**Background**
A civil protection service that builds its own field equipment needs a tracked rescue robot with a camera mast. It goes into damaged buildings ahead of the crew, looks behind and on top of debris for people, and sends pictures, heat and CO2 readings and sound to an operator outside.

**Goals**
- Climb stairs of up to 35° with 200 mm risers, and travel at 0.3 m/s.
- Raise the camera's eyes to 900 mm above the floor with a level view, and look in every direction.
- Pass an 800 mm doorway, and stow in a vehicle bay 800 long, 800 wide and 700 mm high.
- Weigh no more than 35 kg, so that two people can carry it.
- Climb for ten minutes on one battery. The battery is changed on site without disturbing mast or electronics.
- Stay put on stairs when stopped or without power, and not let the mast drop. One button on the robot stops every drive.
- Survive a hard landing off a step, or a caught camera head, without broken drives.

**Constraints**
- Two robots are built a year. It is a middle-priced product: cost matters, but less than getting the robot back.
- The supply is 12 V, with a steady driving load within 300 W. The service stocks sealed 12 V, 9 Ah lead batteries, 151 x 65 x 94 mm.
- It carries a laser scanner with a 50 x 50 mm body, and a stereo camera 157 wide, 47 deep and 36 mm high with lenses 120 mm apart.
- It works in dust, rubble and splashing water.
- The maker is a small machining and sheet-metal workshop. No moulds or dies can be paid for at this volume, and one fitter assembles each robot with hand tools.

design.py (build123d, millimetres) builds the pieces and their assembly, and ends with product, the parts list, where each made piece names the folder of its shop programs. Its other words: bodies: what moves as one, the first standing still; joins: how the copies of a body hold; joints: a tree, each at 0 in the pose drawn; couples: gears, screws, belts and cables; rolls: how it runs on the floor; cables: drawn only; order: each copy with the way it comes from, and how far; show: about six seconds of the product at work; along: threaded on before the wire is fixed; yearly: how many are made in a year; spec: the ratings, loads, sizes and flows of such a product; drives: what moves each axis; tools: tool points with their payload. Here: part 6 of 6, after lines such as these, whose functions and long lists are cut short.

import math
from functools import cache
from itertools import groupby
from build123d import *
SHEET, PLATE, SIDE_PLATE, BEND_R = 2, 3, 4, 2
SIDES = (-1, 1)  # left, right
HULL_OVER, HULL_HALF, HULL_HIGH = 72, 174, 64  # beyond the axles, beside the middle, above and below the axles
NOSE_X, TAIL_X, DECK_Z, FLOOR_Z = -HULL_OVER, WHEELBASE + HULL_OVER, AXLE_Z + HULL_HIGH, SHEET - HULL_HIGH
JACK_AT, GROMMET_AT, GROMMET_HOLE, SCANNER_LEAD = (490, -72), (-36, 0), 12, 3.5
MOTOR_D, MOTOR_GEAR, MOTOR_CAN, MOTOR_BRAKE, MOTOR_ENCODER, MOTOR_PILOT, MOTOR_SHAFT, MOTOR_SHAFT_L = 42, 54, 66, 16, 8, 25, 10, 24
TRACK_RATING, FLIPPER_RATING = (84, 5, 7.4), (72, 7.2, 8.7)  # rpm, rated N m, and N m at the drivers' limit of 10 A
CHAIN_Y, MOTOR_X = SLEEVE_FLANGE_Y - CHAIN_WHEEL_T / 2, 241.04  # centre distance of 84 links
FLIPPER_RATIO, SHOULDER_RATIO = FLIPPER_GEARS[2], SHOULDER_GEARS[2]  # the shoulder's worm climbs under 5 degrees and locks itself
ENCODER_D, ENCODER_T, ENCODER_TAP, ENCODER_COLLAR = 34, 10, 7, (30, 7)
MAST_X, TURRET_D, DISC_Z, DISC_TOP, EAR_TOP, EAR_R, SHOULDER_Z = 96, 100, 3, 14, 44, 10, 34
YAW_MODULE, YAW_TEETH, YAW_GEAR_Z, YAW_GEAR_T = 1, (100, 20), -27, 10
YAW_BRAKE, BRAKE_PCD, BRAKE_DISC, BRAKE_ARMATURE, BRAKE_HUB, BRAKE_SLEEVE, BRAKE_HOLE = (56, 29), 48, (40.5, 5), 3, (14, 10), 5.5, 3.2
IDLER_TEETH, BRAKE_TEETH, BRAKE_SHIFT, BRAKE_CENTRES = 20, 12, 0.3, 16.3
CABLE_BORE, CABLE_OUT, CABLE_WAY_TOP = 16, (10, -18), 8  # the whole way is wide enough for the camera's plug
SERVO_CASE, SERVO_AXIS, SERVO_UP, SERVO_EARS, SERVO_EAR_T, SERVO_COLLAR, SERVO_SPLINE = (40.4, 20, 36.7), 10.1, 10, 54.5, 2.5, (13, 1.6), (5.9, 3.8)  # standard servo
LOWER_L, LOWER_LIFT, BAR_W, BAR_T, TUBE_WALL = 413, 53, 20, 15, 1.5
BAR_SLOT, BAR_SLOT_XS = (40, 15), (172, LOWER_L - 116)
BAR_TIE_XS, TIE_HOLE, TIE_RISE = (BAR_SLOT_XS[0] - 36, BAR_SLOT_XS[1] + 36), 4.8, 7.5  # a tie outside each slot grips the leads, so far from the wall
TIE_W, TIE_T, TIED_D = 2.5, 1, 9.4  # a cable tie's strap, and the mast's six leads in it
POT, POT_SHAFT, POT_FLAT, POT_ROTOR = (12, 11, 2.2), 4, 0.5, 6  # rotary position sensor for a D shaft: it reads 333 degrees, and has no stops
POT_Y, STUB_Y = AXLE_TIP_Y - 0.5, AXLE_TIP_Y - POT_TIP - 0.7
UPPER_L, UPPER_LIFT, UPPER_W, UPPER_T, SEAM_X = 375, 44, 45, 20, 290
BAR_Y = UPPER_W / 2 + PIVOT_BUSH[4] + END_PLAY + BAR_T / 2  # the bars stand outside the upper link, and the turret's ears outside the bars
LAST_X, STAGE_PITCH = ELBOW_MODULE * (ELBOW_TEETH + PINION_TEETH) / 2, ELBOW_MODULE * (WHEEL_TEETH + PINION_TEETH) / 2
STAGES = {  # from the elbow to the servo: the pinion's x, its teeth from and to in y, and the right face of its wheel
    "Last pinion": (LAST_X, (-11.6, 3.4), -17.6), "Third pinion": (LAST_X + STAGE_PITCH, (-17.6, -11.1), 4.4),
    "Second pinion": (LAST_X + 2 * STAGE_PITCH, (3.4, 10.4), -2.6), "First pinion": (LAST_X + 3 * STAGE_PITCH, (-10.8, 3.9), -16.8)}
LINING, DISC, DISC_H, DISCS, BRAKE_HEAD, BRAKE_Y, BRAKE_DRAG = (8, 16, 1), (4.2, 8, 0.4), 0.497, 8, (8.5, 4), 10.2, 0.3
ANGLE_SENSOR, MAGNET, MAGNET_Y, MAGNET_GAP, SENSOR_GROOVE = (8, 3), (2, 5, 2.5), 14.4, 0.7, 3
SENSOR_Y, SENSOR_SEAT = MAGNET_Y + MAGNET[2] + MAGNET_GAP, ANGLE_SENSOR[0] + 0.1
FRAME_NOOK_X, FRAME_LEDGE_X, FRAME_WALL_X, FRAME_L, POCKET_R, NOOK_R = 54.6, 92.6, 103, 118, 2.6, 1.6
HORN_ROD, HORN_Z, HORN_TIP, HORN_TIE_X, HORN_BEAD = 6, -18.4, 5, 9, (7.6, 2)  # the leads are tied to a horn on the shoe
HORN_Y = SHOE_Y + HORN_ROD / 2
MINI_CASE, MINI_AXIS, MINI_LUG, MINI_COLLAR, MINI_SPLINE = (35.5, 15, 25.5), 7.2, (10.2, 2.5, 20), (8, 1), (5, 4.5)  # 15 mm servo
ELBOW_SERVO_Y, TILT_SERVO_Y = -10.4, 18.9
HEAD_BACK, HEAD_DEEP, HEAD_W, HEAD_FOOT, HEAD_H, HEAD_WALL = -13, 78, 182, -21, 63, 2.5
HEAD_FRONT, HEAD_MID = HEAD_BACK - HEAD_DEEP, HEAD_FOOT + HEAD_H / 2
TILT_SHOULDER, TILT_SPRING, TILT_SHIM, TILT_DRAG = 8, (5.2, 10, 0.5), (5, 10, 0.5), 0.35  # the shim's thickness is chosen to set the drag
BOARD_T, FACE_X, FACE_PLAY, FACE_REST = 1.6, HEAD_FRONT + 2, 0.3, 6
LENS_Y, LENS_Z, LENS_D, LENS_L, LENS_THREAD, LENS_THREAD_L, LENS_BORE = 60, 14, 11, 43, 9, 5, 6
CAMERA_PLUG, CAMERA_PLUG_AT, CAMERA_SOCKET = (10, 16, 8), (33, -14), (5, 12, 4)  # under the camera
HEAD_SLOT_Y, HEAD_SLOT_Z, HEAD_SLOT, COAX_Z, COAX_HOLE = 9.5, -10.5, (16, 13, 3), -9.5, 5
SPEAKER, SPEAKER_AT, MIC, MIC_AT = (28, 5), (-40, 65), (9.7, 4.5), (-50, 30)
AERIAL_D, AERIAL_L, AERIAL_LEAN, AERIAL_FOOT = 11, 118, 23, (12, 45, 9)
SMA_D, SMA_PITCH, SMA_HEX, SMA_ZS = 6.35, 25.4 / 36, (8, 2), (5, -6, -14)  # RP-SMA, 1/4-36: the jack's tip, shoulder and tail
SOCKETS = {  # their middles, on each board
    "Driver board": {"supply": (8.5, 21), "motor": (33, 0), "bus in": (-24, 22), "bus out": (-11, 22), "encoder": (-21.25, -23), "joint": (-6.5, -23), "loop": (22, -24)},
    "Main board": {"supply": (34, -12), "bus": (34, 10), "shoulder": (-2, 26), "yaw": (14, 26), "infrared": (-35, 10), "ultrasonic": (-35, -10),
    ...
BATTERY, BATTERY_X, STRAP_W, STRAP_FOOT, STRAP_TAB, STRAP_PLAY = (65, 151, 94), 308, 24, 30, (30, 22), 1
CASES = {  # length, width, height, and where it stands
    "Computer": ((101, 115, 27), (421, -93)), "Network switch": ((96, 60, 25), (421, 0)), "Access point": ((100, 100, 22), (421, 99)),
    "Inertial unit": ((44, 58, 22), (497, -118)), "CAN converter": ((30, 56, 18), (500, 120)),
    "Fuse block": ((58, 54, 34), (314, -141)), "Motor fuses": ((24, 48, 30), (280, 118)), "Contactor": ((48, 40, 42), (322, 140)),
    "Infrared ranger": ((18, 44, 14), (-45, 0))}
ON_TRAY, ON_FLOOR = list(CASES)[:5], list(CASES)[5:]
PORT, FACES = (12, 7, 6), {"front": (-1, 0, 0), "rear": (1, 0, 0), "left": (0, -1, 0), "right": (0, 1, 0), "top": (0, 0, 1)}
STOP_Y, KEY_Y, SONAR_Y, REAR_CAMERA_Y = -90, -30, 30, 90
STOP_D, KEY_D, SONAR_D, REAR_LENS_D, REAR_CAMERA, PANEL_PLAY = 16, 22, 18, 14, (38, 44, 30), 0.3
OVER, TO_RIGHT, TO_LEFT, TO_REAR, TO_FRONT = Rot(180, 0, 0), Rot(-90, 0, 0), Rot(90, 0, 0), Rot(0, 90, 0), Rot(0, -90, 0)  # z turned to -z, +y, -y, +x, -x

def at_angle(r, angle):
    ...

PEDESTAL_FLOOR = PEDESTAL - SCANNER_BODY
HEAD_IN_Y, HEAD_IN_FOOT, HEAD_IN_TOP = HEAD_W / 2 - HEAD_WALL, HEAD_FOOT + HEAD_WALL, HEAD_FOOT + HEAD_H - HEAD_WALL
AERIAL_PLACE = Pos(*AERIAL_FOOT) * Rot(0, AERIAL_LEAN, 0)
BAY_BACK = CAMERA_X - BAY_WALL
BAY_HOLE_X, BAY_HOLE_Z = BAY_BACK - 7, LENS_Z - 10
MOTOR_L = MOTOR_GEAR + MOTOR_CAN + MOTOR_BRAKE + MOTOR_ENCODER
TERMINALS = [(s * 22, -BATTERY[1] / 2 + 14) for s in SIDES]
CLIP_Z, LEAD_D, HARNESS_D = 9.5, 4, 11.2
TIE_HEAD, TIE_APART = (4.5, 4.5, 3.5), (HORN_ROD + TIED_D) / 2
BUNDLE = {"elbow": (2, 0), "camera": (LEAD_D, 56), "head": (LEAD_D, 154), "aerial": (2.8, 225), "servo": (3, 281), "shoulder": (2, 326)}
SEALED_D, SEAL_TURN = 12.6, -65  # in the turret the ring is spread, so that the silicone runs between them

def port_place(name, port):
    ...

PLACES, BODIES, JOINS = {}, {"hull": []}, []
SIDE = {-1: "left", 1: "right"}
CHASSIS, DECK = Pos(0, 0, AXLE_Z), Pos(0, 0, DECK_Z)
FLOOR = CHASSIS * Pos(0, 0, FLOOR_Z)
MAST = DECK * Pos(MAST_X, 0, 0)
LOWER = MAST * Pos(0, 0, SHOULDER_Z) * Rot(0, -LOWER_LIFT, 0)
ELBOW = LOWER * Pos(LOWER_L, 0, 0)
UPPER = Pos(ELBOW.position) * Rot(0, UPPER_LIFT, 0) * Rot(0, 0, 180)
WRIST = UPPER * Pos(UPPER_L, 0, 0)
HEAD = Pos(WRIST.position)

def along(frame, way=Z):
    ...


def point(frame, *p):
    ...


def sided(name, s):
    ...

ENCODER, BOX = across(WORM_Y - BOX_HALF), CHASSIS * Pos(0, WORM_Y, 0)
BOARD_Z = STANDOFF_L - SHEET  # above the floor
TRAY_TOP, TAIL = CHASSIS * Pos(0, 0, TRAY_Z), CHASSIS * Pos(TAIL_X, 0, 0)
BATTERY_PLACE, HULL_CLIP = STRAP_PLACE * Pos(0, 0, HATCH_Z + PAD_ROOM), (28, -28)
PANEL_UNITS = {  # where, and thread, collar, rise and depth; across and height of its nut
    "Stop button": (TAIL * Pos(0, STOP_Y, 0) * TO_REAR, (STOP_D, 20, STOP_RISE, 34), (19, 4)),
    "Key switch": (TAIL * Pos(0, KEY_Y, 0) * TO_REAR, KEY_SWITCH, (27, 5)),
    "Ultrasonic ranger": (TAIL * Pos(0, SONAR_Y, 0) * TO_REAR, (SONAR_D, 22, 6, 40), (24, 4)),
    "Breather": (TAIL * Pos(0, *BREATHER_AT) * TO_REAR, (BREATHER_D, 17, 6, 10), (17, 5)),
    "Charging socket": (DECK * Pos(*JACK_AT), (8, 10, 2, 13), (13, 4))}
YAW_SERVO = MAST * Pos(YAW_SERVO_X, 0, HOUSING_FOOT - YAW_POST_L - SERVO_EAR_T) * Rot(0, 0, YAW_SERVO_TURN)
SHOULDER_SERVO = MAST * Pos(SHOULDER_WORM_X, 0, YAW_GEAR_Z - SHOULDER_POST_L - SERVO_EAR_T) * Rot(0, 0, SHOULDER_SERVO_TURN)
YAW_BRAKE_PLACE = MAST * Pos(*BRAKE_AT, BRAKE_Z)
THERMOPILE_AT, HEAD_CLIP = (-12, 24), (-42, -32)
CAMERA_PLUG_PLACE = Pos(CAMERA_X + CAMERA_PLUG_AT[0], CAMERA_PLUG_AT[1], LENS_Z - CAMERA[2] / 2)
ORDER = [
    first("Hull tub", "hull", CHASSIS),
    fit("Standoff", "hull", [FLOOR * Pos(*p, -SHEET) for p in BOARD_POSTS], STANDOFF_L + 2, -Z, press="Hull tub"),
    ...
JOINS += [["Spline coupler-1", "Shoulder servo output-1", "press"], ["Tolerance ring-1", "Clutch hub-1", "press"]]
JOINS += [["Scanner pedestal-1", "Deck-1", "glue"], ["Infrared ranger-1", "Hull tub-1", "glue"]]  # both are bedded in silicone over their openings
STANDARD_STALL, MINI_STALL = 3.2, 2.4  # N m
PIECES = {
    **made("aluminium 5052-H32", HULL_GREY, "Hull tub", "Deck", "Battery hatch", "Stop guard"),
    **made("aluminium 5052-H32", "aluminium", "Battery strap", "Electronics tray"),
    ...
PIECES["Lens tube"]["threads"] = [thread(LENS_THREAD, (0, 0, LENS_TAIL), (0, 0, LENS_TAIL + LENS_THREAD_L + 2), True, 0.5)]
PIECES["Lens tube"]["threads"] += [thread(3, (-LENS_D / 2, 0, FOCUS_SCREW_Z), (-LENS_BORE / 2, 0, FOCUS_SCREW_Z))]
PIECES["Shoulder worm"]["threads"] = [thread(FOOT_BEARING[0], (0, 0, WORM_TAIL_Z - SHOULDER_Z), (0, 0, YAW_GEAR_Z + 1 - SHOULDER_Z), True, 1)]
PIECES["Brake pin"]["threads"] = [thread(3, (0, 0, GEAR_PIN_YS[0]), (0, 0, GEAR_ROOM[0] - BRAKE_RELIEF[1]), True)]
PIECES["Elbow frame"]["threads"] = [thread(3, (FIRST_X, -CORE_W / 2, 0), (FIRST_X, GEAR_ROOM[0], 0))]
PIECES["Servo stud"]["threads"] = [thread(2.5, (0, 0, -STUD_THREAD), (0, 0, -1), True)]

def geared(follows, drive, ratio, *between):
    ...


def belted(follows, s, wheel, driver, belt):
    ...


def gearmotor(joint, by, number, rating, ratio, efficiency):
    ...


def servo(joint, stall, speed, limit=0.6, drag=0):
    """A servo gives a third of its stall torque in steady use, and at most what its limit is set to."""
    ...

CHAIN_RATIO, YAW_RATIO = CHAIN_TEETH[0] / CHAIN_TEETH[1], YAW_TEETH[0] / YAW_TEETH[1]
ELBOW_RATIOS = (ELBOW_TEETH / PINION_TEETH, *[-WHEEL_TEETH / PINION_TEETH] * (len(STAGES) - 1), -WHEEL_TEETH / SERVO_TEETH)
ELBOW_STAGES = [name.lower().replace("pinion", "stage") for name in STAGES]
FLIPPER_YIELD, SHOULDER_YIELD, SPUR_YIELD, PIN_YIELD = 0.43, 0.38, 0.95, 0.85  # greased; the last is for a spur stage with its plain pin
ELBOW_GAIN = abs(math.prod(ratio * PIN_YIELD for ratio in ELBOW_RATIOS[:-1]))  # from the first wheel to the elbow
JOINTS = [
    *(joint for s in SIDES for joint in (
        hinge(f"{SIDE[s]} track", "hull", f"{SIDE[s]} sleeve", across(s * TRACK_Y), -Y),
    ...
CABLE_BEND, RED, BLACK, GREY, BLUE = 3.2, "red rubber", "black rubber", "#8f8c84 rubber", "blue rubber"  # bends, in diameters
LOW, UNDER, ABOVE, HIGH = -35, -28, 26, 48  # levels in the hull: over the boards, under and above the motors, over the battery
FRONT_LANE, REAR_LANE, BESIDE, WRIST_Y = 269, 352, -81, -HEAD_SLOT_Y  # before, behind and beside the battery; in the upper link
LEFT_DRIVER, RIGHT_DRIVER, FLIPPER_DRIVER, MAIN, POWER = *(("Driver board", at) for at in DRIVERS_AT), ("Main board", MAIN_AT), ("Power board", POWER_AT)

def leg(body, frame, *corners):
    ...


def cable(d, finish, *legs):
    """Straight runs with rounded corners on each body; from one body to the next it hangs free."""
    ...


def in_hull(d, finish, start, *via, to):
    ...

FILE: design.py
def socket(board, name, level, beside=0, across=0):
    """A lead's end on a board, and its first corner above it."""
    x, y, _ = Vector(board[1]) + Vector(SOCKETS[board[0]][name]) + Vector(beside, across)
    return [(x, y, FLOOR_Z + BOARD_Z + BOARD_T), (x, y, level)]


def end(frame, out, x=0, y=0, z=0):
    """A lead's end in the hull, and its first corner so far out along the frame's z."""
    return [tuple((CHASSIS.inverse() * frame * Pos(x, y, z + k)).position) for k in (0, out)]


def port(name, socket_name, out):
    return end((TRAY_TOP if name in ON_TRAY else FLOOR) * Pos(*CASES[name][1]) * port_place(name, socket_name), PORT[2] + out, z=-PORT[2])


def behind(name, out, aside=0):
    place, (*_, deep), _ = PANEL_UNITS[name]
    return end(place * OVER, out, aside, 0, deep)


def motor_socket(number, out, aside):
    return end([*PLACES["Gearmotor case"], *PLACES["Flipper gearmotor case"]][number] * Pos(1 - MOTOR_D / 2, aside, MOTOR_ENCODER + MOTOR_BRAKE / 2 - MOTOR_L) * TO_FRONT, out)


def face_socket(name, out, beside=0):
    u, v = SOCKETS["Sensor board"][name]
    return [(FACE_X + BOARD_T + k, u + beside, HEAD_MID + v) for k in (0, out)]


def bundle(body, frame, ring, *corners):
    """A stretch of the middle line of the mast's leads, with the diameter of their ring."""
    return [(body, p, ring) for _, p, _ in leg(body, frame, *corners)]


def packed(name, middle, grip):
    """A lead's corners in the bundle, which runs without a twist to the grip at its far end."""
    (d, angle), back, own = BUNDLE[name], middle[::-1], []
    offset = Vector(along(grip, Vector(at_angle(1, math.radians(angle)))))
    ways = [(b[1] - a[1]).normalized() for a, b in zip(back, back[1:])]
    for (body, p, ring), a, b in zip(back, [ways[0], *ways], [*ways, ways[-1]]):
        mitre = offset - a * (offset.dot(a + b) / a.dot(a + b))
        own.append((body, p + mitre * (ring - d) / 2, d if body == "turret" else LEAD_D))
        offset = mitre - b * mitre.dot(b)
    return own[::-1]


def mast_lead(name, start, *legs, leaves=None):
    """From its socket in the hull, with the others through the bow, the turret and the left bar, and then on its own legs."""
    return cable(BUNDLE[name][0], GREY, leg("hull", CHASSIS, *start), packed(name, BOW + TURRET_WAY, MAST * Rot(0, 0, SEAL_TURN)),
                 packed(name, SHOULDER_LOOP + BAR_WAY + ELBOW_LOOP, PLACES["Horn tie"][0])[:leaves], *legs)


def into_lane(name):
    (x, y, z), low = ELBOW_STACK[name]
    return leg("upper link", UPPER, (x - (z - low) / math.tan(math.radians(LANE_CLIMB)), y, low), (x, y, z))


def to_head(name, *corners):
    """Through the elbow's lane, the tube and the wrist's lane, one lead over the other."""
    ((_, y, z), _), (wrist, head_z) = ELBOW_STACK[name], WRIST_STACK[name]
    slack = [(FRAME_L + 45 + 32 * k, 14 * (-1) ** (k + 1), wrist) for k in range(4)]  # these bows give as the head tilts
    return [into_lane(name), leg("upper link", UPPER, (FRAME_L + 12, y, z), *slack, (SEAM_X - 6, WRIST_Y, wrist), (UPPER_L - 22, WRIST_Y, wrist)),
            leg("head", HEAD, (HEAD_BACK - 1, HEAD_SLOT_Y, head_z), *corners)]


TRUNK_D = 5  # a single core of 6 mm2
KEYED_D, XT30_PITCH = 3.5, 5  # a single core of 1.5 mm2; one goes to each pin of the power board's XT30
SUPPLY = [
    *(in_hull(TRUNK_D, finish, end(BATTERY_PLACE * Pos(*at, BATTERY[2] + 3.5) * TO_LEFT, 32), to=port("Fuse block", pole, 20)) for at, pole, finish in zip(TERMINALS, ("plus", "minus"), (RED, BLACK))),
    in_hull(TRUNK_D, RED, port("Fuse block", "main", 80), to=port("Contactor", "main", 72)),
    in_hull(TRUNK_D, RED, port("Contactor", "motors", 28), to=port("Motor fuses", "supply", 40)),
    in_hull(TRUNK_D, BLACK, port("Fuse block", "return", 80), to=port("Motor fuses", "return", 84)),
    in_hull(3, RED, behind("Charging socket", 30), to=port("Fuse block", "charger", 56)),
    in_hull(KEYED_D, RED, port("Fuse block", "key", 34), to=behind("Key switch", 26, -4)),
    in_hull(KEYED_D, RED, behind("Key switch", 26, 4), (REAR_LANE, -100, -4), (FRONT_LANE, -104, UNDER + 4), to=socket(POWER, "keyed", UNDER + 4, across=XT30_PITCH / 2)),
    in_hull(KEYED_D, BLACK, port("Fuse block", "keyed return", 10), (FRONT_LANE - 12, -121, UNDER + 4), to=socket(POWER, "keyed", UNDER + 4, across=-XT30_PITCH / 2)),
    in_hull(5, BLACK, behind("Stop button", 26), (REAR_LANE, -88, 0), (FRONT_LANE, -90, UNDER + 3), to=socket(POWER, "stop", UNDER + 3)),
    in_hull(3, BLACK, port("Contactor", "coil", 64), (REAR_LANE, BESIDE, HIGH - 4), (FRONT_LANE, BESIDE, UNDER + 3), to=socket(POWER, "coil", UNDER + 3)),
    in_hull(6, RED, port("Motor fuses", "left", 14), (222, 20, LOW + 3), to=socket(LEFT_DRIVER, "supply", LOW + 3)),
    in_hull(6, RED, port("Motor fuses", "right", 24), (214, 67, LOW + 3), to=socket(RIGHT_DRIVER, "supply", LOW + 3)),
    in_hull(6, RED, port("Motor fuses", "flippers", 44), (205, 104, -14), (170, 67, -14), to=socket(FLIPPER_DRIVER, "supply", -14)),
    in_hull(4.5, RED, socket(POWER, "main", LOW + 2), to=socket(MAIN, "supply", LOW + 2)),
    in_hull(3, BLACK, socket(POWER, "computer", LOW - 5), (212, -127, LOW - 5), (FRONT_LANE, -106, LOW - 3), (REAR_LANE - 12, -108, LOW + 4), to=port("Computer", "supply", 16)),
    in_hull(3, BLACK, socket(POWER, "network", LOW), (212, -127, LOW), (FRONT_LANE, BESIDE, LOW), (REAR_LANE + 4, BESIDE, LOW), to=port("Network switch", "supply", 17)),
    in_hull(3, BLACK, socket(POWER, "radio", LOW + 5), (212, -127, LOW + 5), (FRONT_LANE, BESIDE, LOW + 5), (REAR_LANE - 2, BESIDE, LOW + 5), to=port("Access point", "supply", 21))]
BRAKE_LEADS = [
    in_hull(2.5, RED, socket(POWER, "left brake", LOW - 3), to=socket(LEFT_DRIVER, "loop", LOW - 3)),
    in_hull(2.5, RED, socket(POWER, "right brake", LOW - 4), to=socket(RIGHT_DRIVER, "loop", LOW - 4)),
    in_hull(2.5, RED, socket(POWER, "flipper brake", LOW + 3), (156, -28, LOW + 3), to=socket(FLIPPER_DRIVER, "loop", LOW + 3)),
    in_hull(2.5, RED, end(YAW_BRAKE_PLACE * Pos(YAW_BRAKE[0] / 2, 0, -22) * TO_REAR, 14), to=socket(POWER, "yaw brake", 6))]
DRIVE_LEADS = [
    in_hull(6, BLACK, socket(LEFT_DRIVER, "motor", -4), to=motor_socket(0, 20, -4)[:1]),
    in_hull(6, BLACK, socket(RIGHT_DRIVER, "motor", -24), to=motor_socket(1, 22, 4)),
    in_hull(6, BLACK, socket(FLIPPER_DRIVER, "motor", 14), to=motor_socket(2, 34, 4)),
    in_hull(3.5, GREY, socket(LEFT_DRIVER, "encoder", -14), (178, -30, -14), to=motor_socket(0, 26, 4)),
    in_hull(3.5, GREY, socket(RIGHT_DRIVER, "encoder", -14), (178, 20, -14), to=motor_socket(1, 30, -4)),
    in_hull(3.5, GREY, socket(FLIPPER_DRIVER, "encoder", LOW), (56, 50, LOW), (56, 50, 24), to=motor_socket(2, 44, -4)),
    in_hull(2.5, GREY, socket(FLIPPER_DRIVER, "joint", UNDER - 3), (38, 38, UNDER - 3), to=end(ENCODER * Pos(ENCODER_D / 2, 0, ENCODER_T / 2) * TO_REAR, 20)),
    in_hull(2.5, BLACK, end(YAW_SERVO * Pos(SERVO_AXIS - SERVO_CASE[0], 0, -22) * TO_FRONT, 14), (132, -54, -12), to=socket(MAIN, "yaw", -12)),
    cable(2, BLACK, leg("turret", SHOULDER_SERVO, (-12.5, 6, SERVO_UP - SERVO_CASE[2]), (-12.5, 6, SERVO_UP - SERVO_CASE[2] - 2)),
          leg("hull", CHASSIS, (80, -26, LOW - 6), *socket(MAIN, "shoulder", LOW - 6)[::-1]))]
SIGNALS = [
    in_hull(3, BLUE, socket(MAIN, "bus", LOW - 6), to=socket(LEFT_DRIVER, "bus in", LOW - 6)),
    in_hull(3, BLUE, socket(LEFT_DRIVER, "bus out", LOW - 2), to=socket(FLIPPER_DRIVER, "bus in", LOW - 2)),
    in_hull(3, BLUE, socket(FLIPPER_DRIVER, "bus out", UNDER), (100, 80, UNDER), to=socket(RIGHT_DRIVER, "bus in", UNDER)),
    in_hull(3, BLUE, socket(RIGHT_DRIVER, "bus out", -22), (200, 80, -22), (MOTOR_X, 80, UNDER + 2), (FRONT_LANE, 80, UNDER + 2), (REAR_LANE, 100, -8), (535, 132, -8), to=port("CAN converter", "bus", 20)),
    in_hull(3.5, GREY, port("CAN converter", "computer", 38), to=port("Computer", "bus", 81)),
    in_hull(3.5, GREY, port("Inertial unit", "computer", 20), to=port("Computer", "inertial", 68)),
    in_hull(4, BLUE, port("Computer", "network", 18), to=port("Network switch", "computer", 20.5)),
    in_hull(4, BLUE, port("Access point", "network", 18), to=port("Network switch", "radio", 20)),
    in_hull(4, BLUE, end(TAIL * Pos(-SHEET - REAR_CAMERA[2], REAR_CAMERA_Y, 0) * TO_FRONT, 28), to=port("Network switch", "camera", 40)),
    in_hull(2.5, GREY, socket(MAIN, "infrared", LOW), (-14, 0, LOW), to=port("Infrared ranger", "signal", 22)),
    in_hull(2.5, GREY, socket(MAIN, "ultrasonic", ABOVE - 5), (70, -122, ABOVE - 5), (170, -122, ABOVE - 5), (212, -104, ABOVE), (REAR_LANE, -104, ABOVE), to=behind("Ultrasonic ranger", 26)),
    in_hull(SCANNER_LEAD, GREY, end(DECK * Pos(*GROMMET_AT, PEDESTAL_FLOOR) * OVER, PEDESTAL_FLOOR + HULL_HIGH - ABOVE), (10, -118, ABOVE), (REAR_LANE - 16, -112, ABOVE), to=port("Computer", "scanner", 36)),
    in_hull(3, GREY, socket(MAIN, "audio", LOW), (100, -136, LOW), (FRONT_LANE - 12, -136, LOW), (FRONT_LANE + 10, -128, -22), (REAR_LANE - 12, -128, -22), to=port("Computer", "audio", 14))]
# The leads are gripped on both sides of yaw, shoulder and elbow, and between the grips they have a loop for the joint's whole range: nothing slides over an edge
BOW = bundle("hull", CHASSIS, HARNESS_D, *((x, y, FLOOR_Z + CLIP_Z) for x, y in ((HULL_CLIP[0], HULL_CLIP[1] - 22), (HULL_CLIP[0], 0), (MAST_X, 0))), (MAST_X, 0, -20))  # it takes the yaw's twist
TURRET_WAY = [*bundle("turret", MAST, TIED_D, (0, 0, YAW_GEAR_Z), (0, 0, -6)), *bundle("turret", MAST, SEALED_D, (*CABLE_OUT, -1), (*CABLE_OUT, DISC_TOP + 1))]
(SLOT_IN, SLOT_OUT), (TIE_IN, TIE_OUT), SLOT_RUN, LANE_CLIMB = BAR_SLOT_XS, BAR_TIE_XS, 12, 52
BAR_SIDE = BAR_T / 2 - BAR_Y + TIE_RISE
SHOULDER_LOOP = bundle("lower link", LOWER, TIED_D, (22, CABLE_OUT[1], -17), (46, CABLE_OUT[1], -18), (70, 12, -36), (96, 12, -36), (TIE_IN - SLOT_RUN, BAR_SIDE, 0), (TIE_IN + 2, BAR_SIDE, 0))
BAR_WAY = bundle("lower link", LOWER, TIED_D, (SLOT_IN - SLOT_RUN, BAR_SIDE, 0), (SLOT_IN + SLOT_RUN, -BAR_Y, 0), (SLOT_OUT - SLOT_RUN, -BAR_Y, 0),
                 (SLOT_OUT + SLOT_RUN, BAR_SIDE, 0), (TIE_OUT + SLOT_RUN, BAR_SIDE, 0))
ELBOW_LOOP = [*bundle("lower link", ELBOW, TIED_D, (-52, -4, -26), (-22, -8, -26), (-19, -16, -4)),
              *bundle("upper link", UPPER, TIED_D, *((x, HORN_Y + TIE_APART, HORN_Z) for x in (HORN_TIP - 1, HORN_TIE_X + 3)))]
ELBOW_STACK = {  # where each levels out in the lane, and how low it starts its climb
    "camera": ((41, 18.8, 6.3), -16.2), "head": ((43.2, 18.2, 2.2), -20.2), "aerial": ((45.1, 19.4, -1.3), -23.6), "servo": ((45.8, 17, -2.9), -25.4)}
WRIST_STACK = {"camera": (4.2, -6.3), "head": (0.15, -10.4), "aerial": (-3.3, -13.9), "tilt": (-6, -16.5)}  # heights in the wrist and in the head
PLUG_END = (CAMERA_PLUG_PLACE * Pos(0, CAMERA_PLUG[1] / 2, 0)).position
JACK_TAIL = [tuple((AERIAL_PLACE * Pos(0, 0, z)).position) for z in (SMA_ZS[2] + 1, (COAX_Z - AERIAL_FOOT[2]) / math.cos(math.radians(AERIAL_LEAN)) - 2)]
SENSOR_LEAD_Y, POT_LEAD_Y, BEHIND_BAR = SENSOR_Y + ANGLE_SENSOR[1] / 2, POT_Y - POT[2] / 2, -BAR_W / 2 - 1.2
MAST_LEADS = [
    mast_lead("camera", [*port("Computer", "camera", 30), (FRONT_LANE, -86, LOW - 9), (FRONT_LANE - 40, -53, -56), (45, -60, -58)],
              *to_head("camera", (PLUG_END.X, HEAD_SLOT_Y, WRIST_STACK["camera"][1]), (PLUG_END.X, PLUG_END.Y, WRIST_STACK["camera"][1]))),
    mast_lead("head", [*socket(MAIN, "mast", LOW), (28, -72, -31)],
              *to_head("head", (HEAD_CLIP[0], HEAD_SLOT_Y, WRIST_STACK["head"][1]), (HEAD_CLIP[0], -20, HEAD_IN_FOOT + CLIP_Z), (HEAD_CLIP[0], -54, HEAD_IN_FOOT + CLIP_Z), *face_socket("mast", 14)[::-1])),
    mast_lead("aerial", [*port("Access point", "aerial", 16), (REAR_LANE - 2, -82, -50), (FRONT_LANE - 10, -82, -50), (FRONT_LANE - 50, -53, -50), (60, -56, -50), (30, -66, -29)],
              *to_head("aerial", (-32, HEAD_SLOT_Y, WRIST_STACK["aerial"][1]), (-32, AERIAL_FOOT[1], COAX_Z), *JACK_TAIL[::-1])),
    mast_lead("servo", [*socket(MAIN, "elbow", LOW + 6, -3.75), (33, -65, -40)], into_lane("servo"),
              leg("upper link", UPPER, (FRAME_NOOK_X + 1, *ELBOW_STACK["servo"][0][1:]), (FRAME_NOOK_X + 6, ELBOW_SERVO_Y + MINI_CASE[2] + 1, ELBOW_STACK["servo"][0][2]))),
    mast_lead("elbow", [*socket(MAIN, "elbow", LOW - 5, 3.75), (40, -77, -22)],
              leg("upper link", UPPER, (24.5, 19.8, -10), (24.5, SENSOR_LEAD_Y, 0), (LAST_X + ANGLE_SENSOR[0] / 2, SENSOR_LEAD_Y, 0))),
    mast_lead("shoulder", [*socket(MAIN, "angle", LOW + 10), (45, -66, -39)],  # it turns back from the first tie, and is stuck along the bar's back
              leg("lower link", LOWER, (TIE_IN + 12, -21, 0), (TIE_IN + 12, -22, -15), (TIE_IN - 10, POT_LEAD_Y, BEHIND_BAR), (7, POT_LEAD_Y, BEHIND_BAR), (1, POT_LEAD_Y, -POT[1] / 2)),
              leaves=len(SHOULDER_LOOP)),
    cable(2, BLACK, leg("upper link", WRIST, (-28, TILT_SERVO_Y - MINI_CASE[2], WRIST_STACK["tilt"][0]), (-23, WRIST_Y, WRIST_STACK["tilt"][0]), (-20, WRIST_Y, WRIST_STACK["tilt"][0])),
          leg("head", HEAD, (HEAD_BACK - 1, HEAD_SLOT_Y, WRIST_STACK["tilt"][1]), (-24, HEAD_SLOT_Y, WRIST_STACK["tilt"][1]), (-24, -26, -15), (-24, -40, -9), (-40, -76, -9), *face_socket("tilt", 14)[::-1])),
    *(cable(1, finish, leg("head", HEAD, *face_socket(name, 12, 0.625 * s), (x, y + 1.5 * s, -7), (x, y + 1.5 * s, HEAD_IN_FOOT + high)))
      for name, (x, y), (_, high) in (("speaker", SPEAKER_AT, SPEAKER), ("microphone", MIC_AT, MIC)) for s, finish in zip(SIDES, (RED, BLACK))),
    cable(1.5, RED, leg("head", HEAD, *face_socket("sensors", 13), (BAY_HOLE_X - 1, -42, BAY_HOLE_Z - 2), (BAY_HOLE_X - 1, -27, BAY_HOLE_Z - 2))),
    cable(1.5, RED, leg("head", HEAD, *face_socket("sensors", 18), (BAY_HOLE_X + 1, -42, BAY_HOLE_Z + 1), (BAY_HOLE_X + 1, -22, BAY_HOLE_Z + 1), (BAY_BACK - BOARD_T, -19, 15)))]

product = {
    "name": "Tracked rescue robot with camera mast",
    "yearly": 2,
    "pieces": PIECES, "bodies": BODIES, "joins": JOINS, "joints": JOINTS,
    "couples": [
        *(couple for s in SIDES for couple in (
            belted("motor", s, "Motor sprocket", "Chain wheel", "Chain"), belted("idler", s, "Rear idler", "Main pulley", "Main track"), belted("tip", s, "Tip idler", "Flipper pulley", "Flipper track"))),
        geared("flipper worm", "flippers", FLIPPER_RATIO, "Flipper worm-1", "Flipper wheel-1"),
        geared("yaw pinion", "yaw", -YAW_RATIO, "Yaw pinion-1", "Yaw gear-1"),
        geared("brake idler", "yaw", -YAW_TEETH[0] / IDLER_TEETH, "Brake idler-1", "Yaw gear-1"),
        geared("brake pinion", "brake idler", -IDLER_TEETH / BRAKE_TEETH, "Brake pinion-1", "Brake idler-1"),
        geared("shoulder worm", "shoulder", -SHOULDER_RATIO, "Shoulder worm-1", "Shoulder sector-1"),
        *(geared(*words) for words in zip([*ELBOW_STAGES, "servo pinion"], ["elbow", *ELBOW_STAGES], ELBOW_RATIOS, [f"{name}-1" for name in (*STAGES, "Servo pinion")],
                                          ["Elbow gear-1", *(f"Spur wheel-{k}" for k in range(len(STAGES), 0, -1))]))],
    "drives": [
        *(gearmotor(f"{SIDE[s]} track", "Gearmotor", k + 1, TRACK_RATING, CHAIN_RATIO, SPUR_YIELD) for k, s in enumerate(SIDES)),
        gearmotor("flippers", "Flipper gearmotor", 1, FLIPPER_RATING, FLIPPER_RATIO, FLIPPER_YIELD),
        {**servo("yaw", STANDARD_STALL * YAW_RATIO * SPUR_YIELD, 60), "brake": True}, servo("shoulder", STANDARD_STALL * SHOULDER_RATIO * SHOULDER_YIELD, 15),
        servo("elbow", MINI_STALL * -ELBOW_RATIOS[-1] * PIN_YIELD * ELBOW_GAIN, 18, 0.45, BRAKE_DRAG * ELBOW_GAIN), servo("tilt", MINI_STALL, 120, drag=TILT_DRAG)],
    "tools": [{"on": "Head shell-1", "at": point(HEAD, HEAD_FRONT, 0, LENS_Z), "payload_kg": 0}],
    "rolls": {"along": [-1, 0, 0], "wheels": [[f"{SIDE[s]} track", sided("Main pulley", s)] for s in SIDES]},
    # Battery, 12 V: fuse block (main 40 A), contactor (60 A); the charging socket has a 3 A branch.
    # Motor rail, 12 V 32 A at most: plus runs through the contactor and minus straight to the motor fuses, each in a core of 6 mm2 from the battery on.
    #   From there 2 x 1.5 mm2 and a 15 A fuse each feed one driver (limit 10 A) for each track and for the flippers.
    # Keyed rail, 12 V 10 A, through the key switch to the power board: computer, network switch, access point (each on a 2.6 A fuse of its own), and
    #   through the stop button's first contact the contactor's coil (0.2 A) and the servos' regulator (3 A), so that it cuts every drive.
    #   Its plus and minus are single cores of 1.5 mm2; minus runs straight from the fuse block's negative bus to the board.
    # Brake rail, 12 V 2.5 A, from the keyed rail through the stop button's second contact and a 4 A fuse: a lead to each driver's brake output, and one to the yaw brake.
    #   Nothing joins it to the motor rail, so the stop sets all four brakes even while the motors generate.
    # Logic rail, 5 V 3 A, power board to main board: rangers, angle sensors, sensor board. Each driver makes its own 5 V.
    # Servo rail, 7.4 V, fused 5 A, power board to main board: yaw, shoulder and elbow servos on a lead each, the tilt servo through the sensor board.
    # Each gearmotor, its brake (0.5 A) and its encoder end on their driver, the flippers' absolute encoder too. A driver can shut its brake, but not feed it. There is no fan.
    # The main board reads the angle sensors of shoulder and elbow and the yaw servo's feedback, and passes the head's audio on to the computer.
    # CAN: sensor board, mast, main board, left, flipper and right driver, converter; 120 ohms at both ends, and a TVS array where it enters each board.
    # Leads of three cores end in a plug of their kind: JST PH for the bus, XH for 5 V sensors, GH for audio, Molex CLIK-Mate for the shoulder and tilt servos.
    # The contactor's coil has the only two-pin JST PH. On each driver the supply's XT30 is male and the motor's female.
    # The computer feeds and reads scanner, inertial unit and converter (USB) and the stereo camera (IEEE 1394); the switch feeds the rear camera.
    # Six leads run up the mast, none of them spliced. They are threaded one by one with their small end first: the camera's plug, the aerial's MMCX,
    #   and the others' crimped contacts, which then click into their housings. The camera's goes first, through yaw gear and turret before these are screwed together;
    #   in the upper link all are laid into the open lanes of frame and wrist, and slide into the tube with them.
    # But for trunk, keyed rail, speaker and microphone, a lead has all its cores, plus and minus too, in one sheath. Those to deck and battery are 150 longer than drawn, so that these can be drawn out
    "cables": SUPPLY + BRAKE_LEADS + DRIVE_LEADS + SIGNALS + MAST_LEADS,
    "order": ORDER,
    "show": [
        {"move": {"roll": 400, "flippers": -38}, "seconds": 1.5},
        {"move": {"flippers": 60, "shoulder": 37, "elbow": 70, "tilt": -20}, "seconds": 1.5},
        {"move": {"yaw": -100, "tilt": -40}, "seconds": 1},
        {"move": {"yaw": 90, "roll": 200}, "seconds": 1.5},
        {"move": {"roll": 0, "yaw": 0, "shoulder": 0, "elbow": 0, "tilt": 0, "flippers": 0}, "seconds": 1.5}],
    "spec": {"grams": 28000, "volts": 12, "watts": 300}}
